**Kick-off: palm-sized camera quadcopter with lit propeller guards**

Our toy range has no drone for people who fly in their living room. We need a mini quadcopter with a closed, lit guard round each propeller, and a camera whose picture goes live to a phone. We plan 200,000 a year, on our own tooling and our own hand-assembly lines. Pieces that differ only in hand must be easy to tell apart by eye or touch.

What it has to do:

- Fit within 150 mm wide, 125 mm long and 45 mm high at any camera angle, and weigh no more than 70 g ready to fly.
- Hover for 0.09 h (a little over 5 minutes) on one charge, on a 3.7 V supply at about 17 W.
- Lift at least 1.5 times its own weight at full throttle on a fresh battery.
- Keep the blades off walls, furniture and people that it meets from the side.
- Glow round the outward side of every guard.
- Let the user set the camera by hand at any angle from level to straight down, and hold that angle in flight.
- Let the user change the battery without tools. It must not go in backwards. It charges outside the drone from an ordinary USB-C cable, so it needs the standard receptacle, 8.94 × 3.26 mm outside.
- Switch on and off with one button on top.
- Hold its height and place indoors with the sticks released.
- Work with our existing 2.4 GHz handset.

It is used in dry rooms, by beginners. Expect many bumps into walls and falls of 1 m onto a hard floor.

The handset and the charging cable are separate goods and are not part of this project. How the drone is built, and who supplies what we don't make, is open.

**Design reasoning**

**What each rotor has to lift**

My first mass budget is 56 g. Adding up the mouldings at the thickness I need, with wires, comes nearer 63 g, so I size the flight parts for 63 g. Each rotor then carries 0.063 × 9.81 / 4 = 0.155 N in a hover.

For a 43 mm rotor the ideal hover power is about 1.0 W. Small blades reach about half of that ideal, so I expect 2.1 W at the shaft: 0.70 mN m at 28,700 rpm.

**Four rings round a narrow fuselage**

The rotors stand 80 mm apart across and 54 mm apart along. Each ring is 56 mm outside and 46 mm in the bore, which leaves 1.5 mm at the blade tips. Front and rear rings overlap by 2 mm and share a web. That makes 80 + 56 = 136 mm wide and 54 + 56 = 110 mm long.

The limits allow larger rings. In 150 mm, with the same 24 mm between left and right, they could be 63 mm outside, with a 50 mm rotor. But at equal thrust torque grows with diameter: 0.70 × 50 / 43 = 0.81 mN m, before the larger rings' own weight. That exceeds the 0.8 mN m rating of the 7 mm motor, so I would need a heavier motor or a gear. I stay with 43 mm and direct drive.

Clip-on hoops are the other way to guard the blades. They put a clipped joint in the path of every side blow, so the rings belong to the shells. The blades turn between z 22.2 and 25.1 mm above the landing plane, inside rings that run from 18.4 to 27 mm.

**Motors that plug in from below**

A brushed coreless motor, 7 × 16 mm with a 1 mm shaft, needs no speed controller of its own. At 19,000 rpm/V it gives 0.50 mN m per ampere, so a hover takes about 1.5 A with friction. The winding loses 1.5² × 0.52 = 1.2 W. Its own bushes carry the rotor.

I expect 38,200 rpm at full throttle. Lift goes with speed squared: (38.2 / 28.7)² = 1.8 times the weight. Torque rises alike, to about 1.2 mN m. That is over the 0.8 mN m rating but under the 2 mN m peak, so full throttle is for short bursts. It needs a time limit, since the controller trips only above 3 A; the motor's heating has to set it.

The can is pushed up into a 10 mm deep socket whose twelve flats close from 7.03 to 6.8 mm. A press fit in warm plastic relaxes, so a cap underneath carries the can on a shoulder. The cap clips behind three straps on the socket and is also the landing foot. Windows in the cap and notches in the socket roof let air reach the can.

The propeller presses onto the shaft by four flats 0.9 mm apart. Diagonal rotors share a hand. One pip marks the clockwise propeller and its guard, two mark the anticlockwise.

**Battery under the board**

Placed end to end, a 61 mm pack, a 50 mm board and a 23 mm camera pod need 134 mm, which is over the length limit. So the pack slides in from the rear under the frame's floor, and the flight board sits above it. The crown comes to 38.5 mm.

The cell is 3.7 V, 500 mAh. A hover takes 17 / 3.7 = 4.6 A, less than the motors' 4 × 1.5 A because they are switched at part duty. So 0.09 h uses 0.41 Ah. Full throttle takes 4 × 2.6 + 0.45 = 10.9 A. The cell gives 12.5 A at 25 C and the blade connector is rated at 15 A.

Rails on the pack's lid run on six lips of the frame. A tongue in the pack's floor, 12.1 mm long and 1.6 mm thick, catches 0.7 mm behind a sill. Its strain on release is about 1.5 × 1.6 × 0.7 / 12.1² = 1.1 %, where polypropylene bears about 4 % repeatedly. Stops in the rail grooves turn the pack back if it comes tail first. The USB-C opening is in the pack's front end, so it can only charge when it is out. The receptacle itself isn't in the model yet.

**Shells, with the light between them**

The lower frame carries everything, and the upper shell, nose cover and belly cover close it. All are polypropylene with 0.8 mm walls. ABS would be stiffer but about 17 % heavier, and polypropylene suits the clips, the catch and the power button, which is a tab cut from the upper shell.

A milky polycarbonate band, 3 mm high, lies between frame and shell round the outside of each pair of rings. One band turned over fits the other side. Twelve side-view LEDs per ring shine up its inner face.

**A camera that stays where it is put**

Detents would give only steps, and a servo adds mass for a job the brief leaves to the hand. So the pod turns on two trunnions, each with an O-ring squeezed 0.3 mm between pod and cheek. At most 4.5 g at a 5 mm lever asks for 0.22 mN m. I expect about 8 mN m of friction. The frame's deck and its front edge, each 6.1 mm from the pivot, stop the pod at level and at straight down.

The pod is ABS in two halves, because it must be cemented and polypropylene bonds poorly. Its window is smoked polycarbonate.

**Moulds for 200,000 a year**

At this volume every rigid plastic piece is injection moulded. Nearly all have a straight pull. Most side openings are formed where the two halves of the mould shut on each other, on faces leaning about 3°. Only the battery lid needs slides, for the grooves under its rails. The foams are die cut. Cavities and assembly time for that volume are still to be worked out.

**Boards and leads**

The flight board, 22 × 50 mm, holds the controller, inertial sensor, barometer, radio and motor switches. An optical flow sensor looks down through the belly. The Wi-Fi video card stands upright behind the camera, in air from two holes under the chin.

Motor leads run in a channel under the widest of each pod's three struts, through the web, to 5 A plugs. The controller limits a motor to 4 A. The camera's flex has a free loop for the tilt.

**Building and repairing it**

1. Push in the motors, lay their leads and clip on the caps.
2. Screw on the belly cover with its sensor and battery plug.
3. Fit the foam, flight board and video card.
4. Press on the lit bands and plug in all leads.
5. Lay in the camera pod and latch its flex.
6. Close the nose cover, then the upper shell, with screws from below.
7. Press on the propellers and slide in the pack.

Propellers and pack change from outside. A motor comes out downward, but its plug is under the upper shell.

**Check against the brief**

- **Size:** met, within 150 × 125 × 45 mm. 136 mm wide, and at the camera's worst angles about 111.5 mm long and 39.4 mm high, where the pod's rear corner rises above the crown.
- **Mass:** to be tested. 56 g budgeted, up to 63 g expected.
- **Hover time and power:** to be tested. 0.09 h at 17 W by calculation.
- **Lift:** to be tested. 1.8 times the weight on a fresh cell, but only about 1.45 times on a half-used one.
- **Side guarding:** met at rest, with the tips 28 - 21.5 = 6.5 mm inside the rings' outer face. Whether a bump bends a ring by the 1.5 mm tip gap has to be calculated. The rings stay open above and below, so a finger from there can reach a blade. The box and the manual therefore carry a warning to keep fingers, hair and eyes away from the rings while the blades turn. The hazard stays open: the rings need grilles, or the buyer's ruling on a warning alone, which isn't in yet.
- **Glow:** to be tested. About two fifths of the light enters the band; the rest makes spots on the ring's bell mouth.
- **Camera angle:** the 90° range is met; holding it in flight is to be tested.
- **Battery:** tool-free change and one way in are met; USB-C charging is to be tested once the charge board has its receptacle.
- **Button:** to be tested. One button does both jobs, but it needs about 5 N, which is firm. Only pulling the pack isolates the motors fully.
- **Position hold, handset link and live picture on a phone:** to be tested.
- **Bumps and 1 m falls:** to be tested.
- **Telling hands apart:** to be tried by eye and touch. A second pip, 0.9 mm wide and 0.4 mm high, marks one propeller; lead colours mark the motors. The three screw lengths differ by only 1 mm and need separate trays.

Two more weak spots: the video card may run near 75 °C (larger chin holes if that is over its maker's limit), and the motors have no seals against dust and hair. The model still lacks such seals. Each would have to fit the 0.9 mm of bare shaft between bush and propeller, and drag well under the 0.8 - 0.70 = 0.1 mN m that a hover leaves of the motor's rating. Its material, drag and wear have to be found by trial.

design.py (build123d, millimetres) builds the pieces and their assembly, and ends with product, the parts list, where each made piece names the folder of its shop programs. Its other words: bodies: what moves as one, the first standing still; joins: how the copies of a body hold; joints: a tree, each at 0 in the pose drawn; after: joints that move first; holds_by: the pair that keeps a setting, or hand, or load; stops: copies that meet at the end of a range; cables: drawn only; order: each copy with the way it comes from, and how far; show: about six seconds of the product at work; comes_out: pulls right out; limbs: a latch, tab or flap that bends as part of its piece; yearly: how many are made in a year; spec: the ratings, loads, sizes and flows of such a product; drives: what moves each axis; balances: it walks, flies, swims or balances. Part 1 of 2:

FILE: design.py
import math
from functools import cache

from build123d import *

# The nose points to -y, so +x is the drone's left. A bearing on a guard counts from outboard toward that guard's end of the drone.

WALL = 0.8  # PP shells
DRAFT, BOSS_DRAFT = 1, 1.4
SHUT_DRAFT = 3  # on the edges of windows and notches, where the mould's halves shut on each other

# Rotors and guards
ROTOR_X, ROTOR_Y = 40, 27
RING_R, BORE_R = 28, 23
KEEL_Z, FLOOR_Z, RING_SEAM_Z, THROAT_Z, SEAM_Z, RIM_Z = 14.6, 18.4, 22.3, 23.3, 25.3, 27
DECK_Z = FLOOR_Z + WALL
NOOK_R, GUSSET_R, SKIRT_R, RIM_BEVEL = 1.2, 2, 3.5, 0.6
GUSSET_Y = {-1: 46.5, 1: 43.8}
WING_ROOT_X = 10.5
BLEND = 5
# Bell mouth round a guard: bearing, its width from throat to crest, how far the skin reaches
WEB_STEP = 15
WEB_ROWS = [(110, 4.3, 29), (125, 4.3, 31), (140, 4.6, 36), (155, 6, 35), (170, 8, 31), (185, 10, 31), (200, 12, 33),
            (215, 13.5, 39), (230, 11.5, 39), (245, 6.8, 32), (260, 4.5, 29), (275, 4.3, 29), (290, 4.3, 31), (305, 4.3, 29)]
BAND_T, EYE_D, PEG_D, PEG_GRIP = 1, 3.4, 1.4, 0.08
BAND_RIBS, BAND_PEGS = (-33.5, 52, 120), [(13.4, -42.6), (46.6, 0), (13.1, 41)]
STRIP_R, STRIP_T, STRIP_H, STRIP_BEARING = RING_R - BAND_T, 0.15, 1.2, 34.5
# Side-view LEDs at the band's foot shine up its inner face: two fifths of their light enter the band, the rest makes the spots on the bell mouth
STRIP_Z, STRIP_ARC = RING_SEAM_Z + 0.7, 193
LED_COUNT, LED_PITCH = 12, 17

# Fuselage: y, half width at the seam, half width and height of the shoulder, height of the crown
HULL_ROWS = [(-54, 13.3, 10.3, 35.8, 36.3), (-28, 14.4, 11, 37.3, 38.1), (-2, 14.6, 11, 36.9, 38.3), (24, 14.6, 10.9, 34.6, 36.1), (50, 14.2, 9, 30.4, 31)]
TAIL_CORNER, TAIL_Y = (8.5, 49), 49.9
NOSE_EDGE = [(-39, 38.9), (-43.5, 37.2), (-47.7, 35.6), (-50.9, 33), (-52.6, 29), (-53, 25.3), (-52.7, 21), (-51.8, 18.8)]
NOSE_FLANK = [(-36, 37.5), (-41, 34.8), (-45, 32.6), (-48.3, 30.4), (-50, 27.8), (-50.4, 25.3), (-50.2, 21.5), (-49.8, 19.3)]
CHIN_Y = -43.3
NOTCH_X, NOTCH_Y = 9.4, -33.3
COVER_Y, SEAM_GAP = -7, 0.2
COVER_EDGE = [(13.9, -60), (13.9, -47.5), (14.3, -40), (14.7, -27), (14.9, COVER_Y)]
COVER_TAB_X, COVER_LEG_Y = 4.5, -12
BUTTON_Y, BUTTON_R, BUTTON_NECK, BUTTON_END_Y = 4.4, 4.3, 5.6, 9.3
BUTTON_SLIT = 0.45  # the button is a tab of the shell, which bends at its neck
SWITCH_Y, BUTTON_PLAY, SWITCH_TRAVEL = 2.4, 0.2, 0.25  # the play keeps the stem from holding the switch down
WINDOW_Y, WINDOW_W, WINDOW_L, WINDOW_T, WINDOW_FRAME, WINDOW_SLOPE = 18.6, 11, 14, 1, 1.1, 6.5
HOOK_W, HOOK_L, HOOK_BARB, HOOK_PLAY = 4.4, 5.5, 0.5, 0.2

# Screws: thread-forming, 1.4 mm
SCREW_D, HEAD_D, PILOT_D, CLEAR_D, BOSS_D, WELL_D = 1.4, 2.7, 1.1, 1.6, 2.8, 3.1
FOOT_R, FOOT_D, FOOT_Z, LEG_D, LEG_Z = 25.25, 4.3, 16.3, 4.45, 13.4
LEG_BEARING = 20  # the outboard foot of each rear guard is longer
FOOT_BEARINGS = {-1: (0, 70), 1: (LEG_BEARING, -50)}
BOSS_Z, FOOT_SEAT_Z, WEB_SEAT_Z, CHEEK_SEAT_Z, BELLY_SEAT_Z = 20.6, 18.3, 19.6, 23.3, 17.4
WEB_SCREWS = [(16.7, -41), (30.5, 0), (16.7, 40.6)]
CHEEK_SCREW, BELLY_SCREW = (11.3, -47), (10.2, -24)
BOSS_FLAT, LEAD_IN = 1.2, 0.3  # the flat keeps a guard's boss 0.4 clear of the LED strip
COLLAR_D, COLLAR_Z, COLLAR_PLAY = 5, 24.5, 0.1  # the two middle web bosses pilot the shell, 1 mm before any boss reaches a strip

# Motor pods; the bore takes a 716 coreless motor (7 x 16, shaft 1)
MOTOR_D, MOTOR_L, MOTOR_Z, SHAFT_D, SHAFT_OUT = 7, 16, 4, 1, 4.5
MOTOR_BORE, MOTOR_FLATS = 6.8, 12
SOCKET_D, SOCKET_Z, SOCKET_TOP, VENT_Z, VENT_W = 9, 10, 21, 19, 2.8
RIB_R, RIB_W, RIB_TOP, STRAP_TOP = 5.5, 1.1, 18, 14.3
STRUT_ROOT, STRUT_TIP = (12.5, 15.8), (FLOOR_Z, 21)
STRUT_W, WIRE_STRUT_W, WIRE_BEARING = 1.2, 3.2, -120
CHANNEL_W, CHANNEL_H, CHANNEL_END, PLUG_SLOT_W, CHANNEL_NIBS = 1.7, 1.5, 28.6, 3, (10, 14.5, 19)
DOME_X, DOME_D, DOME_H = 42, 3.8, 0.9  # under each web
CAP_D, CAP_FOOT_D, CAP_WINDOW_W, CAP_WINDOWS = 8.6, 6.4, 3.2, (130, 350)
CLIP_BEARINGS = (60, 180, 300)  # the cap's three clips pass behind the straps between the socket's ribs and catch on them
CLIP_R, CLIP_T, CLIP_W, CLIP_BARB, CLIP_TOP = 4.55, 0.7, 2.1, 0.38, 15.7
CLIP_PLAY = 0.25  # between barb and strap with the cap seated

# Propellers: radius, chord in plan, blade angle
HUB_D, HUB_Z, HUB_H, BLADE_Z = 4, 21.5, 4, 2.1
HUB_BORE = 0.9  # across four crush flats, whose corners take what the shaft displaces
BLADE_ROWS = [(1.2, 2.4, 31), (5.2, 4.8, 26), (9.2, 6.3, 22), (13.2, 6.5, 19), (17.2, 5.7, 16), (20.2, 4.4, 15), (21.4, 3.2, 15)]
BLADE_T, BLADE_EDGE, BLADE_FULLNESS, BLADE_CAMBER = 0.85, 0.3, 4, 0.06
PIP_D, PIP_H, PIP_PITCH = 0.9, 0.2, 1.8  # one pip under a clockwise blade and beside its guard, two for anticlockwise

# Camera pod, about its pivot
PIVOT_Y, TILT, TILT_RANGE = -42.5, 8, 90
POD_X, POD_TOP, POD_BOTTOM, POD_BEVEL, POD_BACK, POD_FACE, POD_WALL = 8.7, 9.2, -6.2, 2.6, 11.1, -12.2, 1.15
BEZEL_W, BEZEL_H, BEZEL_L, LENS_Z = 17, 12.4, 2, 0.8
GLASS_W, GLASS_H, GLASS_T, LENS_X, LENS_RING_D = 14.9, 9.6, 1, 2.9, 7.2
TRUNNION_D, TRUNNION_L, ORING_CORD, CHEEK_RIB_YS = 3, 2.3, 1, (-39.8, -35)  # the O-rings are squeezed 0.3 between pod and ribbed cheeks
MODULE_W, MODULE_PLAY = 8, 0.04
POD_FILLET, GATE_HOLE_D = 0.6, 2  # inside the pod; the hole behind the dummy lens takes the vestige of the cover's gate
BAY_Y = PIVOT_Y + SEAM_Z - DECK_Z

# Belly and battery
BELLY_Z, PACK_Y, PACK_SEAM_Z, PACK_TOP = 3, -12, 13.6, 18.2
BELLY_PROFILE = [(-44.7, 13.7), (-35, 11.2), (-26.5, BELLY_Z)]
TUNNEL_X, LIP_X, LIP_Z, LIP_L, LIP_YS, RAIL_PLAY, RAIL_END_Y = 13.3, 12.3, 17.1, 6, (-7, 14, 34), 0.2, 40
LIP_T, RAMP_L, RAMP_H, RAIL_STOP_L = 1.1, 2, 0.6, 2
RECESS_X, RECESS_Y, RECESS_Z, AIR_HOLES = 8.4, -28.3, 12, [(-4, -33, 2.2), (4.2, -32.6, 3.4)]
TONGUE_W, TONGUE_T, TONGUE_ROOT_Y, TONGUE_TIP_W, SILL_Z, BARB, CATCH_LIFT = 8, 1.6, 0.4, 5, 5, 0.7, 4.5
BULKHEAD_T, GRIP_Y, LABEL_W, LABEL_L, LABEL_Y = 1.2, 39.5, 15, 26, 19
PACK_SCREWS, PACK_SEAT_Z = [(9.8, 2.3), (5, 43.4)], 15.8
CELL_W, CELL_L, CELL_T, CELL_Y, FOAM_T, FOAM_R = 20, 35, 8, 23.5, 2, 1
CONTACT_X, CONTACT_Z, CONTACT_PITCH, CONTACT_W, CONTACT_T = 7.7, 10.65, 2.4, 6, 0.6
USB_X, USB_W, USB_H, PORT_PLAY = -5.5, 8.94, 3.26, 0.15  # a USB-C receptacle
FLOW_Y, FLOW_BORE = -20.5, 3.8

# Boards
PCB_T = 0.8
BOARD_X, BOARD_FRONT, BOARD_BACK, BOARD_Z = 11, -20, 30, 22.2
BOARD_TOP = BOARD_Z + PCB_T
BOARD_SCREWS = [(8.4, -17.3), (8.4, 27.3)]
SIDE_SOCKET_X, BEARER_Y = 8.4, 2.8
HEADER_X, HEADER_Y, HEADER_W, HEADER_L, HEADER_H, HEADER_PITCH = 8.2, 6, 5.6, 5, 2.4, 2.2  # Hirose DF61, an estimated envelope at its pitch
DATA_SOCKET, POWER_SOCKET_Y, BAROMETER = (4.4, -11.2), -16.4, (-7.2, 21)
PAD_W, FENCE_H = 5, 1.8
SIGNAL_PITCH, SIGNAL_H, POWER_PITCH, POWER_H, PLUG_OUT, PLUG_GRIP, SWITCH_H = 1.25, 4.2, 2, 6, 1.4, 0.02, 5
CHARGER_X, CHARGER_FRONT, CHARGER_BACK, CHARGER_Z = 12.1, -11, 4.4, 8.2
VIDEO_X, VIDEO_Y, VIDEO_H, VIDEO_PLAY = 10, -26.6, 13, 0.1
WIRE_HATCH_Y, HATCH_W, HATCH_L = -20.9, 12.8, 5.4
ANTENNA_PAD, CELL_TABS, THERMISTOR_PADS, CHARGE_LAMP = (-4.9, 27.8), [(6.6, 2.9), (3.6, 2.9)], (-4.4, 2.9), (-1.5, 2.9)

CORNERS = [(1, -1), (1, 1), (-1, 1), (-1, -1)]


def slab(x0, x1, y0, y1, z0, z1, draft=0):
    """A block from its root at z0 to its tip at z1, which is smaller by the draft."""
    (x0, x1), (y0, y1), lean = sorted((x0, x1)), sorted((y0, y1)), abs(z1 - z0) * math.tan(math.radians(draft))
    if not draft:
        return Solid.make_box(x1 - x0, y1 - y0, abs(z1 - z0), Plane((x0, y0, min(z0, z1))))
    return Solid.make_loft([Wire.make_polygon([(x0 + e, y0 + e, z), (x1 - e, y0 + e, z), (x1 - e, y1 - e, z), (x0 + e, y1 - e, z)]) for z, e in ((z0, 0), (z1, lean))], ruled=True)


def pin(x, y, z0, z1, d, draft=0):
    """A round boss or hole from its root at z0 to its tip at z1."""
    root, high = Plane((x, y, z0), z_dir=(0, 0, z1 - z0)), abs(z1 - z0)
    return Solid.make_cone(d / 2, d / 2 - high * math.tan(math.radians(draft)), high, root) if draft else Solid.make_cylinder(d / 2, high, root)


def lean_over(high):
    """How far a shut-off's edge leans over that height."""
    return high * math.tan(math.radians(SHUT_DRAFT))


def flats(count, rows, x=0, y=0):
    """A seat of crush flats, through rows of height and width across the flats."""
    corners = [Vector(0.5 / math.cos(math.pi / count), 0).rotate(Axis.Z, 360 * (k + 0.5) / count) for k in range(count)]
    return Solid.make_loft([Wire.make_polygon([Vector(x, y, z) + corner * across for corner in corners]) for z, across in rows], ruled=True)


def outline(points, plane=Plane.XY):
    return plane * Face(Wire.make_polygon(points))


def paired(*spots):
    return [(side * x, y) for x, y in spots for side in (1, -1)]


def both(shape):
    return [shape, shape.mirror(Plane.YZ)]


def on_ring(side, end, r, bearing, z=0):
    """A place on a guard, with its x pointing away from the rotor."""
    dx, dy = side * math.cos(math.radians(bearing)), end * math.sin(math.radians(bearing))
    return Location((side * ROTOR_X + r * dx, end * ROTOR_Y + r * dy, z), (0, 0, math.degrees(math.atan2(dy, dx))))


PODS = [on_ring(*corner, 0, WIRE_BEARING) for corner in CORNERS]
FEET = [on_ring(side, end, FOOT_R, bearing) for side, end in CORNERS for bearing in FOOT_BEARINGS[end]]


def station(y):
    """The fuselage's section at y, on a fair curve through its rows."""
    weights = [math.prod((y - b[0]) / (a[0] - b[0]) for b in HULL_ROWS if b is not a) for a in HULL_ROWS]
    return [sum(w * row[k] for w, row in zip(weights, HULL_ROWS)) for k in range(1, 5)]


def web_row(bearing):
    rows = [WEB_ROWS[0], *WEB_ROWS, WEB_ROWS[-1], WEB_ROWS[-1]]
    k, t = divmod(min(max(bearing - WEB_ROWS[0][0], 0) / WEB_STEP, len(WEB_ROWS) - 1), 1)
    weights = ((1 - t) ** 3, 3 * t ** 3 - 6 * t * t + 4, -3 * t ** 3 + 3 * t * t + 3 * t + 1, t ** 3)
    return [sum(w * row[i] for w, row in zip(weights, rows[int(k):])) / 6 for i in (1, 2)]


def wing_z(x, y):
    """Height of the skin over the rear left guard: its bell mouth, blended into the fuselage's flank."""
    dx, dy = x - ROTOR_X, y - ROTOR_Y
    bell = web_row(math.degrees(math.atan2(dy, dx)) % 360)[0]
    z = RIM_Z - (RIM_Z - THROAT_Z) * max(1 - (math.hypot(dx, dy) - BORE_R) / bell, 0) ** 2
    base, shoulder, high, _ = station(y)
    flank = SEAM_Z + 0.6 * (base + 0.5 - x) * (high - SEAM_Z) / (base - shoulder)
    return max(z, flank) + max(BLEND - abs(z - flank), 0) ** 2 / (4 * BLEND)


def wing_section(bearing, wall):
    c, s, start, reach = math.cos(math.radians(bearing)), math.sin(math.radians(bearing)), BORE_R - 0.3, web_row(bearing)[1]
    points = []
    for k in range(13):
        r = start + (reach - start) * k / 12
        x, y = ROTOR_X + r * c, ROTOR_Y + r * s
        slopes = [(wing_z(x + dx, y + dy) - wing_z(x - dx, y - dy)) / 0.02 for dx, dy in ((0.01 * c, 0.01 * s), (-0.01 * s, 0.01 * c))]
        points.append(Vector(x, y, wing_z(x, y) - wall * math.hypot(1, *slopes)))
    under = [Vector(p.X, p.Y, FLOOR_Z) for p in (points[-1], points[0])]
    return Wire([Edge.make_spline(points, parameters=list(range(13))), *Wire.make_polygon([points[-1], *under, points[0]], close=False).edges()])


def wing_outline(inset, z):
    """The left pair of guards in plan: gusset, cove, ring, nook, ring, cove, gusset."""
    nook = Vector(ROTOR_X + math.sqrt((RING_R + NOOK_R) ** 2 - ROTOR_Y ** 2), 0, z)
    edges, ends = [], []
    for end in (-1, 1):
        hub, y = Vector(ROTOR_X, end * ROTOR_Y, z), GUSSET_Y[end]
        cove = Vector(ROTOR_X - math.sqrt((RING_R + GUSSET_R) ** 2 - (y + GUSSET_R - ROTOR_Y) ** 2), end * (y + GUSSET_R), z)
        root, a = Vector(WING_ROOT_X - inset / 4, end * (y - inset), z), Vector(cove.X, end * (y - inset), z)
        b, c = (hub + (p - hub).normalized() * (RING_R - inset) for p in (cove, nook))
        edges += [Edge.make_line(root, a), Edge.make_tangent_arc(a, (1, 0, 0), b), Edge.make_three_point_arc(b, hub + Vector(RING_R - inset, 0), c)]
        ends.append((root, c))
    edges += [Edge.make_three_point_arc(ends[0][1], nook - Vector(NOOK_R + inset, 0), ends[1][1]), Edge.make_line(ends[0][0], ends[1][0])]
    return Wire(edges)


def wing_plate(inset, z0, z1):
    return Solid.extrude(Face(wing_outline(inset, z0)), (0, 0, z1 - z0))


@cache
def upper_wing(wall=0):
    """The top of the left guards and their web; with a wall, the room under it."""
    if wall:
        plan = Solid.make_loft([wing_outline(*step) for step in ((wall, DECK_Z), (wall + 0.1, RIM_Z - RIM_BEVEL), (wall + RIM_BEVEL + 0.1, RIM_Z + 0.1), (wall + 1.2, 39))], ruled=True)
    else:
        plan = Solid.make_loft([wing_outline(*step) for step in ((0, SEAM_Z), (0.02, RIM_Z - RIM_BEVEL), (RIM_BEVEL + 0.1, RIM_Z + 0.1), (1.2, 39))], ruled=True)
        plan += wing_plate(1.5, RING_SEAM_Z, SEAM_Z)
    sections = [wing_section(bearing, wall) for bearing in range(95, 321, 5)]
    skin = Solid.make_loft(sections) + Solid.revolve(Face(sections[-1]), 135, Axis((ROTOR_X, ROTOR_Y, 0), (0, 0, 1)))
    ring = (skin & slab(0, 80, 0, 70, 0, 40)) - pin(ROTOR_X, ROTOR_Y, 0, 40, 2 * (BORE_R + wall))
    return (ring + ring.mirror(Plane.XZ)) & plan


@cache
def lower_wing(wall=0):
    """The underside of the left guards and their web; with a wall, the trough in it."""
    wing = wing_plate(0.2 + wall, FLOOR_Z + wall, SEAM_Z + 1 if wall else RING_SEAM_Z)
    wing = wing.fillet(SKIRT_R - wall, [e for e in wing.edges().group_by(Axis.Z)[0] if e.center().X > WING_ROOT_X + 1])
    root = 2 * (BORE_R + 1.3 * wall - 0.1)
    return wing.cut(*[pin(ROTOR_X, y, FLOOR_Z - 0.5, SEAM_Z + 2, root, BOSS_DRAFT if wall else -BOSS_DRAFT) for y in (-ROTOR_Y, ROTOR_Y)])


def hull_section(y, wall):
    base, shoulder, high, crown = station(y)
    lean = (base - shoulder) / (high - SEAM_Z)
    base, high, crown = base - wall * math.hypot(1, lean), high - wall, crown - wall
    shoulder, keel = base - lean * (high - SEAM_Z), base - 0.3
    with BuildSketch(Plane.XZ.offset(-y)) as section:
        with BuildLine():
            ThreePointArc((-shoulder, high), (0, crown), (shoulder, high))
            Polyline((shoulder, high), (base, SEAM_Z), (keel, KEEL_Z - 3), (-keel, KEEL_Z - 3), (-base, SEAM_Z), (-shoulder, high))
        make_face()
        fillet(section.vertices().group_by(Axis.Y)[-1], 1.1 - wall)
    return section.sketch.wire()


def nose_section(x, profile):
    points = [Vector(x, *p) for p in profile]
    rest = [points[-1], (x, CHIN_Y, KEEL_Z), (x, 60, KEEL_Z), (x, 60, 45), (x, -25, 45), points[0]]
    return Wire([Edge.make_spline(points, parameters=list(range(len(points)))), *Wire.make_polygon(rest, close=False).edges()])


def tail_outline(z, half, forward, front, wall=0):
    """A plan with the tail's bevelled corners and bowed end, moved forward."""
    half, x, y = half - wall, TAIL_CORNER[0] - 0.4 * wall, TAIL_CORNER[1] - forward - 1.05 * wall
    points = [Vector(*p, z) for p in ((-x, y), (-half, y + x - half), (-half, front + wall), (half, front + wall), (half, y + x - half), (x, y))]
    return Wire([*Wire.make_polygon(points, close=False).edges(), Edge.make_three_point_arc(points[-1], (0, TAIL_Y - forward - 1.05 * wall, z), points[0])])


@cache
def hull(wall=0):
    """The fuselage; with a wall, the room in it, which runs out at the nose."""
    body = Solid.make_loft([hull_section(y, wall) for y in range(-54, 51, 13)])
    body &= Solid.make_loft([tail_outline(z, 17, forward, -60, wall) for z, forward in ((10, 0.8), (SEAM_Z, 0), (40, 3))], ruled=True)
    if wall:
        return body
    return body & Solid.make_loft([nose_section(x, p) for x, p in ((-14.8, NOSE_FLANK), (-10, NOSE_EDGE), (10, NOSE_EDGE), (14.8, NOSE_FLANK))], ruled=True)


def notch(back, z0):
    """The camera's bay between the cheeks, which opens upward."""
    lean = math.tan(math.radians(0.7))
    return slab(-NOTCH_X - lean * (z0 - SEAM_Z), NOTCH_X + lean * (z0 - SEAM_Z), -60, back, z0, 42, -0.7)


def cross_pin(d, half):
    return Solid.make_cylinder(d / 2, 2 * half, Plane((-half, PIVOT_Y, SEAM_Z), z_dir=(1, 0, 0)))


def cover_zone(gap=0):
    edge = [(x + gap / 2, y + gap) for x, y in COVER_EDGE]
    return Solid.extrude(outline([*edge, *[(-x, y) for x, y in edge[::-1]]], Plane.XY.offset(SEAM_Z - 10 * gap)), (0, 0, 20))


def button_slit():
    """The cut round the power button, which leaves its neck fast to the shell."""
    with BuildSketch(Plane.XY.offset(33)) as plan:
        with Locations((0, BUTTON_Y)):
            for grow, mode in ((BUTTON_SLIT, Mode.ADD), (0, Mode.SUBTRACT)):
                Circle(BUTTON_R + grow, mode=mode)
                Rectangle(BUTTON_NECK + 2 * grow, BUTTON_END_Y - BUTTON_Y, align=(Align.CENTER, Align.MIN), mode=mode)
    return Solid.extrude(plan.sketch.face(), (0, 0, 9))


def power_sign():
    """The ring and bar sunk in the button."""
    with BuildSketch(Plane((0, BUTTON_Y, BUTTON_Z - 0.2), z_dir=(0, 0.04, 1), x_dir=(1, 0, 0))) as sign:
        Circle(2.5)
        Circle(1.9, mode=Mode.SUBTRACT)
        Rectangle(1.8, 3, align=(Align.CENTER, Align.MAX), mode=Mode.SUBTRACT)
        with Locations((0, -1.1)):
            Rectangle(0.6, 3)
    return [Solid.extrude(face, (0, 0, 2)) for face in sign.sketch.faces()]


BUTTON_Z = station(BUTTON_Y)[3]
WINDOW_Z = station(WINDOW_Y)[3] + 0.1


def window_top(y):
    return WINDOW_Z - (y - WINDOW_Y) * math.tan(math.radians(WINDOW_SLOPE))


def hook_z(end):
    return window_top(WINDOW_Y + end * WINDOW_L / 2) - HOOK_L


def pane(w, length, low, high, r=0.5):
    """An upright prism between two heights over the window's sloping face."""
    with BuildSketch(Plane.XY.offset(25)) as plan:
        with Locations((0, WINDOW_Y)):
            RectangleRounded(w, length, r)
    layer = Location((0, WINDOW_Y, WINDOW_Z), (-WINDOW_SLOPE, 0, 0)) * slab(-20, 20, -20, 20, low, high)
    return Solid.extrude(plan.sketch.face(), (0, 0, 20)) & layer


def window_recess():
    return pane(WINDOW_W + 0.2, WINDOW_L + 0.2, -WINDOW_T, 3, 0.6)


@cache
def top_skin():
    return (hull() & slab(-20, 20, -60, 60, SEAM_Z, 45)).fuse(*both(upper_wing()))


@cache
def top_room():
    return hull(WALL).fuse(*both(upper_wing(WALL)))


def shell_boss(top):
    """A screw boss of the upper shell, with a lead-in at its end."""
    r = BOSS_D / 2
    section = [(0, BOSS_Z), (r - 0.2, BOSS_Z), (r, BOSS_Z + 2 * LEAD_IN), (r + (top - BOSS_Z - 2 * LEAD_IN) * math.tan(math.radians(BOSS_DRAFT)), top), (0, top)]
    return Solid.revolve(outline(section, Plane.XZ), 360, Axis.Z)


def shell_bosses(top):
    flat = outline([(BOSS_FLAT - 0.03, BOSS_Z), (BOSS_FLAT + 0.1, 33), (3, 33), (3, BOSS_Z)], Plane.XZ.offset(-2))
    guard_boss = shell_boss(top) - Solid.extrude(flat, (0, -4, 0))
    return [foot * guard_boss for foot in FEET] + [Pos(*spot) * shell_boss(top) for spot in paired(*WEB_SCREWS)]


def make_upper_shell():
    hook_ys = [WINDOW_Y + end * (WINDOW_L / 2 + 0.1) for end in (-1, 1)]
    bosses = [(foot.position.X, foot.position.Y) for foot in FEET] + paired(*WEB_SCREWS)
    inside = shell_bosses(33) + [foot * slab(-1.8, 0, -1.1, 1.1, 28, RING_SEAM_Z, BOSS_DRAFT) for foot in FEET]
    inside += [pin(0, BUTTON_Y, BUTTON_Z - WALL - 0.3, 40, 2 * BUTTON_R - 2), pane(WINDOW_W + 1.8, WINDOW_L + 1.8, -WINDOW_T - WALL, 3)]
    inside += [slab(-3, 3, y - end * 0.02, y + end * 1.05, 39, hook_z(end), 0.6) for end, y in zip((-1, 1), hook_ys)]
    with BuildPart() as shell:
        add(top_skin())
        add(pane(WINDOW_W + 2 * WINDOW_FRAME, WINDOW_L + 2 * WINDOW_FRAME, -1.1, 0.3, 1))
        add(top_room().cut(*inside), mode=Mode.SUBTRACT)
        add(shell_bosses(RING_SEAM_Z))
        add(pin(0, SWITCH_Y, BUTTON_Z - WALL, BOARD_TOP + SWITCH_H + BUTTON_PLAY, 1.8, 0.7))  # the button's stem
        add(cover_zone(SEAM_GAP), mode=Mode.SUBTRACT)
        add([button_slit(), *power_sign(), window_recess(), pane(WINDOW_W - 1.6, WINDOW_L + 0.2, -WINDOW_T - WALL - 0.2, 3, 0.3)], mode=Mode.SUBTRACT)
        # Tapered pilots core the bosses up to the skin; those in the rear gussets go right through
        add([pin(x, y, BOSS_Z, 28 if (abs(x), y) == WEB_SCREWS[2] else wing_z(abs(x), abs(y)) - 1.5 * WALL, PILOT_D + 0.1, BOSS_DRAFT) for x, y in bosses], mode=Mode.SUBTRACT)
    return shell.part


def cheek_pocket(side, front, z0, z1, back_by=0):
    rows = ((z0, 0, front), (z1, 0.12, front + back_by))
    return Solid.make_loft([Wire.make_polygon([(side * x, y, z) for x, y in ((NOTCH_X + 0.9 + e, y0), (20, y0), (20, NOTCH_Y + 2), (NOTCH_X + 0.9 + e, NOTCH_Y + 2))]) for z, e, y0 in rows], ruled=True)


def nose_room():
    """Behind the notch the cover is a plain shell; beside it each cheek is a pocket."""
    return slab(-20, 20, NOTCH_Y - 1, 0, 20, 45, SHUT_DRAFT).fuse(*[cheek_pocket(side, CHEEK_SCREW[1] + BOSS_D / 2, SEAM_Z - 1, 32.5, 0.2) for side in (1, -1)])


def cover_tabs(z0, z1, y0=COVER_Y - 1, y1=COVER_Y + 2):
    """Two tabs that reach under the upper shell; heights count from their top."""
    top = station(COVER_Y + 2)[3] - WALL - 0.55
    return [slab(x - 1.5, x + 1.5, y0, y1, top + z0, top + z1) for x in (COVER_TAB_X, -COVER_TAB_X)]


def make_nose_cover():
    legs = [slab(side * 12, side * 13.2, COVER_LEG_Y - 0.6, COVER_LEG_Y + 0.6, 36, DECK_Z, 0.5) for side in (1, -1)]
    # Ribs behind the cheeks' walls, and two that hold the video module down
    ribs = [slab(side * (NOTCH_X + 0.4), side * 12.9, y - 0.5, y + 0.5, 34, SEAM_Z - 0.5, 0.6) for side in (1, -1) for y in CHEEK_RIB_YS]
    ribs += [slab(x - 0.45, x + 0.45, y - 1.5, y + 1.5, 39, DECK_Z + VIDEO_H + VIDEO_PLAY, 0.6) for x, y in paired((VIDEO_X - 3, VIDEO_Y))]
    with BuildPart() as cover:
        add(top_skin() & cover_zone())
        add((top_room() & nose_room()).cut(*legs, *ribs), mode=Mode.SUBTRACT)
        add([notch(NOTCH_Y, FLOOR_Z), cross_pin(TRUNNION_D + 0.2, NOTCH_X + 1.5)], mode=Mode.SUBTRACT)
        add([leg & slab(-20, 20, -20, 0, 0, SEAM_Z + 3) for leg in legs])
        add(cover_tabs(-WALL, 0) + cover_tabs(0, 0.7, y1=COVER_Y - 0.1))
        add([pin(*spot, SEAM_Z, SEAM_Z + 3.8, PILOT_D) for spot in paired(CHEEK_SCREW)], mode=Mode.SUBTRACT)
    return cover.part


def strut_z(r, edge):
    """Height of a strut's lower (0) or upper (1) edge."""
    return STRUT_ROOT[edge] + (STRUT_TIP[edge] - STRUT_ROOT[edge]) * (r - SOCKET_D / 2) / (BORE_R - SOCKET_D / 2)


def strut(width, r0, r1, low, high, lean=0.07):
    return Solid.make_loft([Wire.make_polygon([(r, -width / 2, low(r)), (r, width / 2, low(r)), (r, width / 2 - lean, high(r)), (r, lean - width / 2, high(r))]) for r in (r0, r1)], ruled=True)


def motor_bore():
    """The motor's seat about the pod's axis: a lead-in, then twelve flats that close in on the can and grip it."""
    return flats(MOTOR_FLATS, ((SOCKET_Z - 1, MOTOR_D + 0.4), (SOCKET_Z, MOTOR_D + 0.4), (SOCKET_Z + 0.4, MOTOR_D + 0.03), (MOTOR_Z + MOTOR_L, MOTOR_BORE)))


def wire_way():
    """The channel under the wide strut and down the socket's wall; nibs on alternate sides pinch the leads in it."""
    nibs = [slab(r - 0.5, r + 0.5, side * (CHANNEL_W / 2 - 0.3), side * CHANNEL_W, strut_z(r, 0) + 2, strut_z(r, 0) - 5, 0.6) for r, side in zip(CHANNEL_NIBS, (1, -1, 1))]
    return strut(CHANNEL_W, 2, BORE_R + WALL + 0.3, lambda r: strut_z(r, 0) - 4, lambda r: strut_z(r, 0) + CHANNEL_H, 0.05).cut(*nibs)


def clip_slots():
    """The clips' ways behind the straps; over each strap the way opens as a window with leaning edges."""
    x, y, top = CLIP_R + 0.1, CLIP_W / 2 + 0.2, CLIP_TOP + 0.5
    rows = ((SOCKET_Z - 1, 0), (STRAP_TOP, 0.05), (top, 0.05 + lean_over(top - STRAP_TOP)))
    slot = Solid.make_loft([Wire.make_polygon([(2, e - y, z), (x - e, e - y, z), (x - e, y - e, z), (2, y - e, z)]) for z, e in rows], ruled=True)
    return [slot.rotate(Axis.Z, bearing) for bearing in CLIP_BEARINGS]


def vents():
    """Three notches in the socket's roof, which show the can."""
    return [slab(2.65, 6, -VENT_W / 2, VENT_W / 2, VENT_Z, SOCKET_TOP + 1, -SHUT_DRAFT).rotate(Axis.Z, bearing) for bearing in CLIP_BEARINGS]


@cache
def motor_socket():
    """Socket, ribs and three struts about the pod's axis, the wide strut along x."""
    r, waist = SOCKET_D / 2, STRUT_ROOT[0]
    with BuildPart() as socket:
        with BuildSketch(Plane.XZ):
            Polygon((0, SOCKET_Z), (r - 0.05, SOCKET_Z), (r, waist), (r - 0.12, SOCKET_TOP - 0.3), (r - 0.4, SOCKET_TOP), (0, SOCKET_TOP), align=None)
        revolve(axis=Axis.Z)
        rib = Solid.make_loft([Wire.make_polygon([(3.8, -w, z), (out, -w, z), (out, w, z), (3.8, w, z)])
                               for z, out, w in ((waist, RIB_R, RIB_W / 2 + 0.05), (RIB_TOP - 0.7, RIB_R - 0.15, RIB_W / 2), (RIB_TOP, RIB_R - 0.6, RIB_W / 2 - 0.02))], ruled=True)
        add([rib.rotate(Axis.Z, 30 + 60 * k) for k in range(6)])
        strap = Solid.revolve(outline([(4, waist), (RIB_R - 0.1, waist), (RIB_R - 0.12, STRAP_TOP), (4, STRAP_TOP)], Plane.XZ), 60, Axis.Z)
        add([strap.rotate(Axis.Z, bearing - 30) for bearing in CLIP_BEARINGS])
        for turn, width in ((0, WIRE_STRUT_W), (120, STRUT_W), (240, STRUT_W)):
            add(strut(width, 3.7, BORE_R + 0.4, lambda s: min(strut_z(s, 0), FLOOR_Z + 0.1), lambda s: strut_z(s, 1)).rotate(Axis.Z, turn))
            add(slab(3.9, RIB_R + 0.2, -width / 2 - 0.1, width / 2 + 0.1, waist, waist + 0.6).rotate(Axis.Z, turn))
        add([motor_bore(), *clip_slots(), pin(0, 0, VENT_Z, SOCKET_TOP + 1, 3), pin(BORE_R - 1.3, 0, KEEL_Z, SEAM_Z, 1.3)], mode=Mode.SUBTRACT)
        add(vents(), mode=Mode.SUBTRACT)
    return socket.part


def tunnel():
    """The room between the rails under the floor, open at both ends."""
    plan = [(TUNNEL_X - 1, -60), (TUNNEL_X - 0.3, -37), (TUNNEL_X, -20), (TUNNEL_X, 60)]
    return Solid.make_loft([Wire.make_polygon([*[(x + e, y, z) for x, y in plan], *[(-x - e, y, z) for x, y in plan[::-1]]]) for z, e in ((FLOOR_Z, 0), (KEEL_Z - 1, 0.06))], ruled=True)


def lip_windows(z0=LIP_Z):
    """Openings in the floor over the lips, flush with the tunnel's walls."""
    between_walls = slab(-TUNNEL_X - 0.03, TUNNEL_X + 0.03, -60, 60, z0, DECK_Z + 0.5)
    return [slab(side * LIP_X, side * (TUNNEL_X + 1), y - LIP_L / 2, y + LIP_L / 2, LIP_Z - RAMP_H - 0.2, DECK_Z + 1, -SHUT_DRAFT) & between_walls for side in (1, -1) for y in LIP_YS]


def lips():
    """The lips that carry the battery's rails; a ramp at the rear of each lifts a rail that comes in low."""
    half = LIP_L / 2
    section = outline([(-half, -LIP_T), (half, -LIP_T), (half, -RAMP_H), (half - RAMP_L, 0), (-half, 0)], Plane.YZ.offset(LIP_X))
    return [lip for y in LIP_YS for lip in both(Pos(0, y, LIP_Z) * Solid.extrude(section, (TUNNEL_X + 0.3 - LIP_X, 0, 0)))]


def boss_seat(x, y, top, play):
    """The room for a boss of the upper shell, with a lead-in at its mouth."""
    r, lean = (BOSS_D + play) / 2, (top - BOSS_Z) * math.tan(math.radians(BOSS_DRAFT))
    section = [(0, BOSS_Z), (r, BOSS_Z), (r + lean, top - 2 * LEAD_IN), (r + lean + LEAD_IN, top), (0, top)]
    return Pos(x, y) * Solid.revolve(outline(section, Plane.XZ), 360, Axis.Z)


def band_peg(x, y):
    """A peg for an eye of the light band: a shoulder, the press seat and a point."""
    r = (PEG_D + PEG_GRIP) / 2
    section = [(0, DECK_Z - 0.2), (r + 0.36, DECK_Z - 0.2), (r + 0.3, RING_SEAM_Z), (r, RING_SEAM_Z), (r, SEAM_Z - 1), (r - LEAD_IN, SEAM_Z - 0.3), (0, SEAM_Z - 0.3)]
    return Pos(x, y) * Solid.revolve(outline(section, Plane.XZ), 360, Axis.Z)


def video_guide():
    """A slotted post for one edge of the video module; the slot flares at its mouth."""
    top, half = SEAM_Z - 0.5, PCB_T / 2 + VIDEO_PLAY
    post = slab(VIDEO_X - 1, VIDEO_X + 1.1, VIDEO_Y - half - 0.95, VIDEO_Y + half + 0.95, DECK_Z - 0.2, top, 0.6)
    rows = ((DECK_Z, 0), (top - 2 * LEAD_IN, 0.05), (top, 0.05 + LEAD_IN))
    slot = [Wire.make_polygon([(x, VIDEO_Y + y, z) for x, y in ((0, -half - e), (VIDEO_X + VIDEO_PLAY + e, -half - e), (VIDEO_X + VIDEO_PLAY + e, half + e), (0, half + e))]) for z, e in rows]
    return post - Solid.make_loft(slot, ruled=True)


def screw_wells():
    """Counterbores that take the heads under the frame."""
    wells = [foot * pin(0, 0, FOOT_SEAT_Z, LEG_Z - 1, WELL_D - 0.25, -DRAFT) for foot in FEET]
    wells += [pin(*spot, FLOOR_Z - 0.5, WEB_SEAT_Z, WELL_D) for spot in paired(*WEB_SCREWS)]
    (x, y), half = CHEEK_SCREW, WELL_D / 2 - 0.06
    mouth = slab(NOTCH_X - 0.15, x - 0.4, y - half, y + half, CHEEK_SEAT_Z, KEEL_Z, -SHUT_DRAFT)  # each cheek's well opens into the camera's bay
    return wells + both(pin(x, y, KEEL_Z, CHEEK_SEAT_Z, WELL_D, 0.6) + mouth)


def make_lower_frame():
    cheeks = [slab(side * (NOTCH_X - 2), side * (NOTCH_X + 1), -60, NOTCH_Y + 0.1, DECK_Z - 1, SEAM_Z + 1, 0.6) for side in (1, -1)]
    cheeks += [slab(-20, 20, -60, CHEEK_SCREW[1] + 2.5, DECK_Z - 1, SEAM_Z + 1, 0.6) & slab(-13.2, 13.2, -70, 0, 0, 30)]
    posts = [on_ring(side, end, FOOT_R, bearing) * pin(0, 0, BOSS_Z, *((LEG_Z, LEG_D) if bearing == LEG_BEARING else (FOOT_Z, FOOT_D)), DRAFT) for side, end in CORNERS for bearing in FOOT_BEARINGS[end]]
    posts += [pin(*spot, FLOOR_Z + 0.2, BOSS_Z, WELL_D + 2 * WALL) for spot in paired(WEB_SCREWS[0], WEB_SCREWS[2])]
    posts += [pin(*spot, FLOOR_Z + 0.2, COLLAR_Z, COLLAR_D, 0.6) - boss_seat(*spot, COLLAR_Z, COLLAR_PLAY) for spot in paired(WEB_SCREWS[1])]
    posts += [pin(*spot, DECK_Z - 0.2, BOARD_Z, BOSS_D + 0.3, DRAFT) for spot in paired(*BOARD_SCREWS, BELLY_SCREW)]
    posts += [band_peg(*spot) for spot in paired(*BAND_PEGS)] + both(video_guide())
    cheek_rib = outline([(NOTCH_X + 0.5, DECK_Z - 0.2), (14.8, DECK_Z - 0.2), (14.8, DECK_Z + 0.6), (12, SEAM_Z), (NOTCH_X + 0.5, SEAM_Z)], Plane.XZ.offset(-1))
    cheek_rib = Solid.extrude(cheek_rib, (0, -2, 0)) & slab(0, 20, -0.5, 0.5, DECK_Z - 0.3, SEAM_Z + 1, 0.6)
    band_rib = outline([(BORE_R + 0.4, DECK_Z - 0.2), (24.8, DECK_Z - 0.2), (26.8, 20.2), (26.75, 23), (26.45, 23.7), (25.8, 23.7), (25.7, 21), (BORE_R + 0.4, 21)], Plane.XZ.offset(-1))
    band_rib = Solid.extrude(band_rib, (0, -2, 0)) & slab(BORE_R, RING_R, -0.46, 0.46, DECK_Z - 0.3, SEAM_Z, 0.7)
    below_floor = slab(-70, 70, -60, 60, 0, FLOOR_Z + 0.1)
    with BuildPart() as frame:
        add(hull() & slab(-20, 20, -60, 60, 0, SEAM_Z))
        add(both(lower_wing()))
        add((hull(WALL) & slab(-20, 20, -60, 60, DECK_Z, 30)).fuse(*both(lower_wing(WALL))).cut(*cheeks), mode=Mode.SUBTRACT)
        add([tunnel(), notch(BAY_Y, FLOOR_Z - 1), notch(NOTCH_Y + 1, DECK_Z), cross_pin(TRUNNION_D + 0.2, NOTCH_X + 1.5)], mode=Mode.SUBTRACT)
        add(posts)
        add([on_ring(*corner, 0, bearing) * band_rib for corner in CORNERS for bearing in BAND_RIBS])
        add([rib for y in CHEEK_RIB_YS for rib in both(Pos(0, y) * cheek_rib)])
        add([pod * motor_socket() for pod in PODS])
        # Under the webs: a dome, and the pips that tell which propeller a guard takes
        dome_r = (DOME_D ** 2 / 4 + DOME_H ** 2) / (2 * DOME_H)
        add([Pos(x, y, FLOOR_Z - DOME_H + dome_r) * Solid.make_sphere(dome_r) & below_floor for x, y in paired((DOME_X, 0))])
        add([on_ring(*corner, FOOT_R + 0.5 + n * PIP_PITCH, WIRE_BEARING - 12) * pin(0, 0, FLOOR_Z + 0.1, FLOOR_Z - PIP_H, PIP_D) for k, corner in enumerate(CORNERS) for n in range(1 + k % 2)])
        # A fence keeps the barometer's foam under the board
        inner, outer = PAD_W / 2 + 0.1, PAD_W / 2 + 0.2 + WALL
        add(Pos(*BAROMETER) * (slab(-outer, outer, -outer, outer, DECK_Z - 0.2, DECK_Z + FENCE_H, DRAFT) - slab(-inner, inner, -inner, inner, DECK_Z, BOARD_Z, -4)))
        # Two bearers carry the board's edges under the button and the plugs
        for y in (-BEARER_Y, BEARER_Y):
            add(slab(-15, 15, y - 0.7, y + 0.7, DECK_Z - 0.2, BOARD_Z - 1.3, DRAFT))
            add([slab(side * (BOARD_X - 1.4), side * (BOARD_X + 0.2), y - 0.6, y + 0.6, DECK_Z, BOARD_Z, DRAFT) for side in (1, -1)])
        # Wall behind the camera, rib over the battery plug, and the lips that carry the battery
        add(slab(-TUNNEL_X, TUNNEL_X, BAY_Y, BAY_Y + 0.9, FLOOR_Z + 0.1, KEEL_Z, 0.6))
        add(slab(CONTACT_X - 1.5, CONTACT_X + 1.5, PACK_Y - 2, PACK_Y - 1, FLOOR_Z + 0.1, CONTACT_Z + 1.9, DRAFT))
        add(lips())
        add(lip_windows(), mode=Mode.SUBTRACT)
        # Ways for the motor leads and the belly's leads; each passes its plug, and the hatch lets air up to the video module
        add([pod * wire_way() for pod in PODS], mode=Mode.SUBTRACT)
        add([pod * slab(BORE_R + WALL + 0.2, CHANNEL_END, -PLUG_SLOT_W / 2, PLUG_SLOT_W / 2, FLOOR_Z - 1, BOSS_Z) for pod in PODS], mode=Mode.SUBTRACT)
        add(slab(-HATCH_W / 2, HATCH_W / 2, WIRE_HATCH_Y - HATCH_L / 2, WIRE_HATCH_Y + HATCH_L / 2, FLOOR_Z - 1, DECK_Z + 1), mode=Mode.SUBTRACT)
        add(screw_wells(), mode=Mode.SUBTRACT)
        add([foot * pin(0, 0, BOSS_Z, RING_SEAM_Z + 1, BOSS_D + 0.3) for foot in FEET], mode=Mode.SUBTRACT)
        add([foot * pin(0, 0, FOOT_Z, RING_SEAM_Z, CLEAR_D) for foot in FEET] + [pin(*spot, FLOOR_Z, SEAM_Z, CLEAR_D) for spot in paired(*WEB_SCREWS, CHEEK_SCREW)], mode=Mode.SUBTRACT)
        add([pin(*spot, FLOOR_Z - 1, SEAM_Z, PILOT_D) for spot in paired(*BOARD_SCREWS, BELLY_SCREW)], mode=Mode.SUBTRACT)
    return frame.part


def make_light_band():
    """Milky diffuser for one pair of guards; turned over, it fits the other."""
    ends = outline([(station(-GUSSET_Y[-1] + 1)[0] + 0.1, -60), (station(-GUSSET_Y[-1] + 1)[0] + 0.1, -40), (station(GUSSET_Y[1] - 1)[0] + 0.1, 40), (station(GUSSET_Y[1] - 1)[0] + 0.1, 60), (0, 60), (0, -60)])
    with BuildPart() as band:
        with BuildSketch():
            add(Face(wing_outline(0, 0)))
            add(Face(wing_outline(BAND_T, 0)), mode=Mode.SUBTRACT)
            add(ends, mode=Mode.SUBTRACT)
            # A stop for the end of each strip, and three eyes on links for the frame's pegs
            with Locations(*[on_ring(1, end, STRIP_R, STRIP_BEARING - STRIP_ARC / 2 - 1.2) for end in (-1, 1)]):
                Rectangle(1, 1)
            for (_, y), end in zip(BAND_PEGS[::2], (-1, 1)):
                x, band_y = station(end * (GUSSET_Y[end] - 1))[0] + 0.1, end * (GUSSET_Y[end] - BAND_T / 2)
                with Locations((x + BAND_T / 2, (y + band_y) / 2)):
                    Rectangle(BAND_T, abs(band_y - y))
            with Locations(BAND_PEGS[1]):
                Rectangle(EYE_D - 0.4, BAND_T, align=(Align.MIN, Align.CENTER))
            with Locations(*BAND_PEGS):
                Circle(EYE_D / 2)
                Circle(PEG_D / 2, mode=Mode.SUBTRACT)
            with Locations(WEB_SCREWS[2]):
                Circle(BOSS_D / 2 + 0.4, mode=Mode.SUBTRACT)
        extrude(amount=SEAM_Z - RING_SEAM_Z, dir=(0, 0, 1))
    return band.part


def make_led_strip():
    arc = (LED_COUNT - 1) * LED_PITCH
    with BuildPart() as strip:
        with BuildSketch(Plane.XZ.rotated((0, 0, -STRIP_ARC / 2))):
            with Locations((STRIP_R - STRIP_T / 2, 0)):
                Rectangle(STRIP_T, STRIP_H)
        revolve(axis=Axis.Z, revolution_arc=STRIP_ARC)
        with Locations((0, 0, -STRIP_H / 2)), PolarLocations(STRIP_R - STRIP_T - 0.25, LED_COUNT, -arc / 2, arc, endpoint=True):
            Box(0.6, 1.6, 0.7, align=(Align.CENTER, Align.CENTER, Align.MIN))
    return strip.part


def hook_taper(end):
    """A hook of the window widens from its tip to its root."""
    y = WINDOW_Y + end * WINDOW_L / 2
    return slab(-HOOK_W / 2, HOOK_W / 2, y - 2, y + 2, hook_z(end) - HOOK_PLAY - 1.5, WINDOW_Z + 2, -SHUT_DRAFT)


def make_top_window():
    with BuildPart() as window:
        add(pane(WINDOW_W, WINDOW_L, -WINDOW_T, 0))
        for end in (-1, 1):  # snap hooks
            y, catch = WINDOW_Y + end * WINDOW_L / 2, hook_z(end) - HOOK_PLAY
            root = window_top(y) - 0.5
            side = [(-1.15, root), (-0.01, root), (0.05, catch), (HOOK_BARB, catch), (HOOK_BARB, catch - 0.3), (-0.12, catch - 1.3), (-0.13, catch - 1.5), (-1.08, catch - 1.5)]
            add(Solid.extrude(outline([(y + end * u, z) for u, z in side], Plane.YZ.offset(-HOOK_W)), (2 * HOOK_W, 0, 0)) & hook_taper(end))
    return window.part


def cap_openings():
    """Two windows that bare the can to the wash, and the slot for the leads."""
    windows = [slab(1, 6, -CAP_WINDOW_W / 2, CAP_WINDOW_W / 2, MOTOR_Z, SOCKET_Z + 1, -SHUT_DRAFT).rotate(Axis.Z, bearing) for bearing in CAP_WINDOWS]
    return [*windows, slab(1, 6, -CHANNEL_W / 2, CHANNEL_W / 2, MOTOR_Z - 2.2, MOTOR_Z + 0.5, -SHUT_DRAFT)]


CATCH_Z = STRAP_TOP + CLIP_PLAY


def clip_taper():
    """A clip narrows from its root in the cap's wall to its barb; it also thins, so that its tip has room to bend toward the can."""
    half = CLIP_W / 2 + lean_over(3)
    return slab(2, 6.5, -half, half, SOCKET_Z - 2, CLIP_TOP + 1, SHUT_DRAFT)

def make_motor_cap():
    """The landing foot; its shoulder carries the motor, and its clips hold it to the socket."""
    foot, r, bore, back = CAP_FOOT_D / 2, CAP_D / 2, MOTOR_D / 2 + 0.03, CLIP_R - CLIP_T
    side = [(bore + 0.06, SOCKET_Z - 2), (CLIP_R - 0.3, SOCKET_Z - 2), (CLIP_R - 0.06, SOCKET_Z - 1), (CLIP_R, CATCH_Z), (CLIP_R + CLIP_BARB, CATCH_Z), (CLIP_R + CLIP_BARB, CATCH_Z + 0.2),
            (CLIP_R - 0.2, CLIP_TOP), (back + 0.1, CLIP_TOP)]
    clip = Solid.extrude(outline(side, Plane.XZ.offset(-2)), (0, -4, 0)) & clip_taper()
    with BuildPart() as cap:
        with BuildSketch(Plane.XZ) as section:
            Polygon((0, 0), (foot - 0.05, 0), (foot, MOTOR_Z - 1.6), (r - 0.03, MOTOR_Z - 0.6), (r + 0.05, SOCKET_Z), (bore + LEAD_IN, SOCKET_Z), (bore + 0.06, SOCKET_Z - 0.5),
                    (bore, MOTOR_Z), (foot - WALL, MOTOR_Z), (foot - WALL - 0.1, WALL), (0, WALL), align=None)
            fillet(section.vertices().filter_by_position(Axis.Y, WALL - 0.1, WALL + 0.1).sort_by(Axis.X)[-1], 0.3)
            fillet(section.vertices().group_by(Axis.Y)[0].sort_by(Axis.X)[-1], 0.7)
        revolve(axis=Axis.Z)
        add([slab(foot + 0.03, 6, -CAP_WINDOW_W / 2, CAP_WINDOW_W / 2, MOTOR_Z, 0, -DRAFT).rotate(Axis.Z, bearing) for bearing in CAP_WINDOWS], mode=Mode.SUBTRACT)
        add(cap_openings(), mode=Mode.SUBTRACT)
        add([clip.rotate(Axis.Z, bearing) for bearing in CLIP_BEARINGS])
    return cap.part


def blade_point(row, hand, u, way=0):
    """A place on a blade's back (way 1), mean line (0) or face (-1); u runs from trailing edge, -1, to leading edge, 1. Hand 1 turns anticlockwise."""
    r, chord, angle = row
    mean = BLADE_Z + u * chord / 2 * math.tan(math.radians(angle)) + BLADE_CAMBER * chord * (1 - u * u)
    return Vector(r, hand * u * chord / 2, mean + way * (BLADE_T - (BLADE_T - BLADE_EDGE) * u ** BLADE_FULLNESS) / 2)


def blade_line(row, hand, way=0):
    stations = (-1, -0.8, -0.5, 0, 0.5, 0.8, 1)
    return Edge.make_spline([blade_point(row, hand, u, way) for u in stations], parameters=list(stations))


def propeller(hand):
    sections = []
    for row in BLADE_ROWS:
        back, face = blade_line(row, hand, 1), blade_line(row, hand, -1)
        sections.append(Wire([back, Edge.make_line(back @ 1, face @ 1), face, Edge.make_line(face @ 0, back @ 0)]))
    root = blade_point(BLADE_ROWS[1], hand, 0, -1)
    pips = [pin(root.X - n * PIP_PITCH, 0, root.Z + 0.3, root.Z - 2 * PIP_H, PIP_D) for n in range(1 + (hand > 0))]
    blade = Solid.make_loft(sections).fuse(*pips)
    with BuildPart() as prop:
        Cylinder(HUB_D / 2, HUB_H, align=(Align.CENTER, Align.CENTER, Align.MIN))
        fillet(prop.edges().sort_by(Axis.Z)[-1], 0.4)
        add([blade, blade.rotate(Axis.Z, 180)])
        add([flats(4, ((0, HUB_BORE + 0.5), (0.3, HUB_BORE), (MOTOR_Z + MOTOR_L + SHAFT_OUT - HUB_Z, HUB_BORE)))], mode=Mode.SUBTRACT)
    return prop.part


def make_propeller_cw():
    return propeller(-1)


def make_propeller_ccw():
    return propeller(1)


def pod_section(y, wall=0):
    inset = wall + abs(y) * math.tan(math.radians(DRAFT))
    x, top, low, bevel = POD_X - inset, POD_TOP - inset, POD_BOTTOM + inset, POD_BEVEL - 0.55 * wall
    return Wire.make_polygon([(u, y, z) for u, z in ((x, top - bevel), (x - bevel, top), (bevel - x, top), (-x, top - bevel), (-x, low + bevel), (bevel - x, low), (x - bevel, low), (x, low + bevel))])


def stadium(y, w, h):
    with BuildSketch(Plane.XZ.offset(-y)) as face:
        with Locations((0, LENS_Z)):
            SlotOverall(w, h)
    return face.sketch.wire()


def pod_nose(wall=0):
    """The bezel and the cone that flares from it to the pod's body."""
    neck = POD_FACE + BEZEL_L
    rows = [(POD_FACE, BEZEL_W - 0.8, BEZEL_H - 0.8), (POD_FACE + 0.4, BEZEL_W - 0.2, BEZEL_H - 0.1), (neck, BEZEL_W - 0.1, BEZEL_H), (neck + 4.2, 23.5, 22.5), (1, 25, 24)]
    if wall:
        rows = [(neck + 0.2, BEZEL_W - 3.6, BEZEL_H - 3.4), (neck + 5, 21.5, 20.5), (1, 25, 24)]
    return Solid.make_loft([stadium(*row) for row in rows], ruled=True)


def half_trunnion(way):
    return Solid.make_cylinder(TRUNNION_D / 2, 2 * (POD_X + TRUNNION_L), Plane((-POD_X - TRUNNION_L, 0, 0), z_dir=(1, 0, 0))) & slab(-20, 20, 0, 5 * way, -5, 5)


def lens_pin(x, y0, y1, d):
    return Solid.make_cylinder(d / 2, y1 - y0, Plane((x, y0, LENS_Z), z_dir=(0, 1, 0)))


SENSOR_Y = POD_FACE + BEZEL_L + 0.2


def pod_room():
    """The room in the front half, with its corners rounded."""
    room = Solid.make_loft([pod_section(0, POD_WALL), pod_section(POD_FACE, POD_WALL)], ruled=True) & pod_nose(POD_WALL)
    return room.fillet(POD_FILLET, [edge for edge in room.edges() if edge.center().Y < -POD_FILLET])


def lens_lead_in():
    return Solid.make_cone(1.8 + LEAD_IN, 1.8, LEAD_IN, Plane((LENS_X, SENSOR_Y, LENS_Z), z_dir=(0, -1, 0)))


def module_ribs():
    """Two ribs over the camera module's square body, two under it and one beside it set its horizon level; each has a lead-in."""
    half, root, mouth = MODULE_W / 2 + MODULE_PLAY, SENSOR_Y - 0.5, SENSOR_Y + 6.5
    ribs = []
    for turn, across, reach in ((0, -2, 8), (0, 2, 8), (180, -2, 8), (180, 2, 8), (-90, 0, half + 2)):
        side = outline([(root, half - 0.03), (mouth - 0.8, half + 0.02), (mouth, half + 0.4), (mouth, reach - 0.1), (root, reach)], Plane.YZ.offset(across - 1))
        plan = outline([(across - 0.65, root), (across + 0.65, root), (across + 0.56, mouth), (across - 0.56, mouth)])
        ribs.append(Pos(LENS_X, 0, LENS_Z) * (Solid.extrude(side, (2, 0, 0)) & Solid.extrude(plan, (0, 0, 9))).rotate(Axis.Y, turn))
    return ribs


def make_camera_front():
    with BuildPart() as front:
        add(Solid.make_loft([pod_section(0), pod_section(POD_FACE - 1)], ruled=True) & pod_nose())
        add(half_trunnion(-1))
        add(pod_room().cut(*module_ribs()), mode=Mode.SUBTRACT)
        extrude(Face(stadium(POD_FACE, GLASS_W + 0.1, GLASS_H + 0.1)), GLASS_T + 0.15, dir=(0, 1, 0), mode=Mode.SUBTRACT)
        add([lens_pin(LENS_X, POD_FACE, SENSOR_Y, 3.6), lens_lead_in(), lens_pin(-LENS_X, POD_FACE, SENSOR_Y, GATE_HOLE_D)], mode=Mode.SUBTRACT)
    return front.part


def make_camera_back():
    inner_top, inner_low = POD_TOP - POD_WALL - 0.05, POD_BOTTOM + POD_WALL + 0.05
    with BuildPart() as back:
        loft([Face(pod_section(0)), Face(pod_section(POD_BACK))], ruled=True)
        chamfer(back.edges().group_by(Axis.Y)[-1], 0.3)
        add(half_trunnion(1))
        loft([Face(pod_section(0, POD_WALL)), Face(pod_section(POD_BACK - POD_WALL, POD_WALL))], ruled=True, mode=Mode.SUBTRACT)
        # Ribs that run on into the front half and locate it, and the slot for the flex
        for x, _ in paired((POD_X - POD_BEVEL - 1.6, 0)):
            for z, way in ((inner_top, -1), (inner_low, 1)):
                rib = [(-1.5, z + way * 0.1), (0, z), (0, z - way * 0.4), (POD_BACK - 0.7, z - way * 0.2), (POD_BACK - 0.7, z + way * 1.6), (-1.5, z + way * 1.3)]
                plan = outline([(x - 0.55, -1.5), (x + 0.55, -1.5), (x + 0.8, POD_BACK), (x - 0.8, POD_BACK)], Plane.XY.offset(POD_BOTTOM))
                add(Solid.extrude(outline(rib, Plane.YZ.offset(x - 1)), (2, 0, 0)) & Solid.extrude(plan, (0, 0, POD_TOP - POD_BOTTOM)))
        add(slab(-3.3, 3.3, POD_BACK - 2, POD_BACK + 1, inner_low + 0.6, inner_low + 1.8), mode=Mode.SUBTRACT)
    return back.part


def make_lens_cover():
    face = POD_FACE + 0.15
    with BuildPart() as cover:
        extrude(Face(stadium(face, GLASS_W, GLASS_H)), GLASS_T, dir=(0, 1, 0))
        rings = [lens_pin(x, face - 0.2, face, LENS_RING_D) - lens_pin(x, face - 1, face + 1, LENS_RING_D - 0.9) for x in (LENS_X, -LENS_X)]
        add([rings[0], rings[1] - lens_pin(LENS_X, face - 1, face + 1, LENS_RING_D - 0.4)])
        add([lens_pin(LENS_X, face - 0.15, face, 3.4), lens_pin(-LENS_X, face - 0.15, face, 2)])  # the step round the live lens lies outside its view
    return cover.part


def make_camera_module():
    with BuildPart() as module:
        add([lens_pin(LENS_X, SENSOR_Y - 0.9, SENSOR_Y, 3.5), lens_pin(LENS_X, SENSOR_Y, SENSOR_Y + 3.2, 5.6)])
        add(Pos(LENS_X, 0, LENS_Z) * slab(-MODULE_W / 2, MODULE_W / 2, SENSOR_Y + 3.2, SENSOR_Y + 5.7, -MODULE_W / 2, MODULE_W / 2))
    return module.part


def make_o_ring():
    with BuildPart() as ring:
        Torus((TRUNNION_D + ORING_CORD) / 2, ORING_CORD / 2)
    return ring.part


def belly_body(wall=0):
    top = KEEL_Z + wall
    plans = [Wire.make_polygon([*[(station(y)[0] - inset - wall, y, z) for y in ys], *[(inset + wall - station(y)[0], y, z) for y in ys[::-1]]])
             for z, inset, ys in ((top, 0.3, (-46, -30, PACK_Y - wall)), (BELLY_Z - 1, 1.5, (-46, -30, PACK_Y - wall - 0.15)))]
    (y0, z0), (y1, z1), (y2, z2) = BELLY_PROFILE
    side = [(y0 + wall, top + 1), (y0 + wall, z0 + 0.8 * wall), (y1 + 0.5 * wall, z1 + 0.9 * wall), (y2 + 0.4 * wall, z2 + wall), (0, z2 + wall), (0, top + 1)]
    body = Solid.make_loft(plans, ruled=True) & Solid.extrude(outline(side, Plane.YZ.offset(-20)), (40, 0, 0))
    chin = slab(-RECESS_X - wall, RECESS_X + wall, -60, RECESS_Y + wall, BELLY_Z - 1, RECESS_Z + 1.2 * wall, 6)
    return body.cut(slab(-NOTCH_X - wall, NOTCH_X + wall, -60, BAY_Y + 0.1 + wall, top + 1, 5, -0.6), chin)


def belly_wells():
    return [pin(*spot, BELLY_Z - 1, BELLY_SEAT_Z, WELL_D + 0.3, 0.6) for spot in paired(BELLY_SCREW)]


def belly_notches():
    """In the rear wall: for the battery plug, and for the tongue, whose barb catches behind the sill."""
    return [slab(CONTACT_X - 2.75, CONTACT_X + 2.75, PACK_Y - 1.2, PACK_Y + 1, CONTACT_Z - 1.85, KEEL_Z + 1, -SHUT_DRAFT),
            slab(-TONGUE_TIP_W / 2 - 0.4, TONGUE_TIP_W / 2 + 0.4, PACK_Y - 1.2, PACK_Y + 1, SILL_Z, KEEL_Z + 1, -SHUT_DRAFT)]
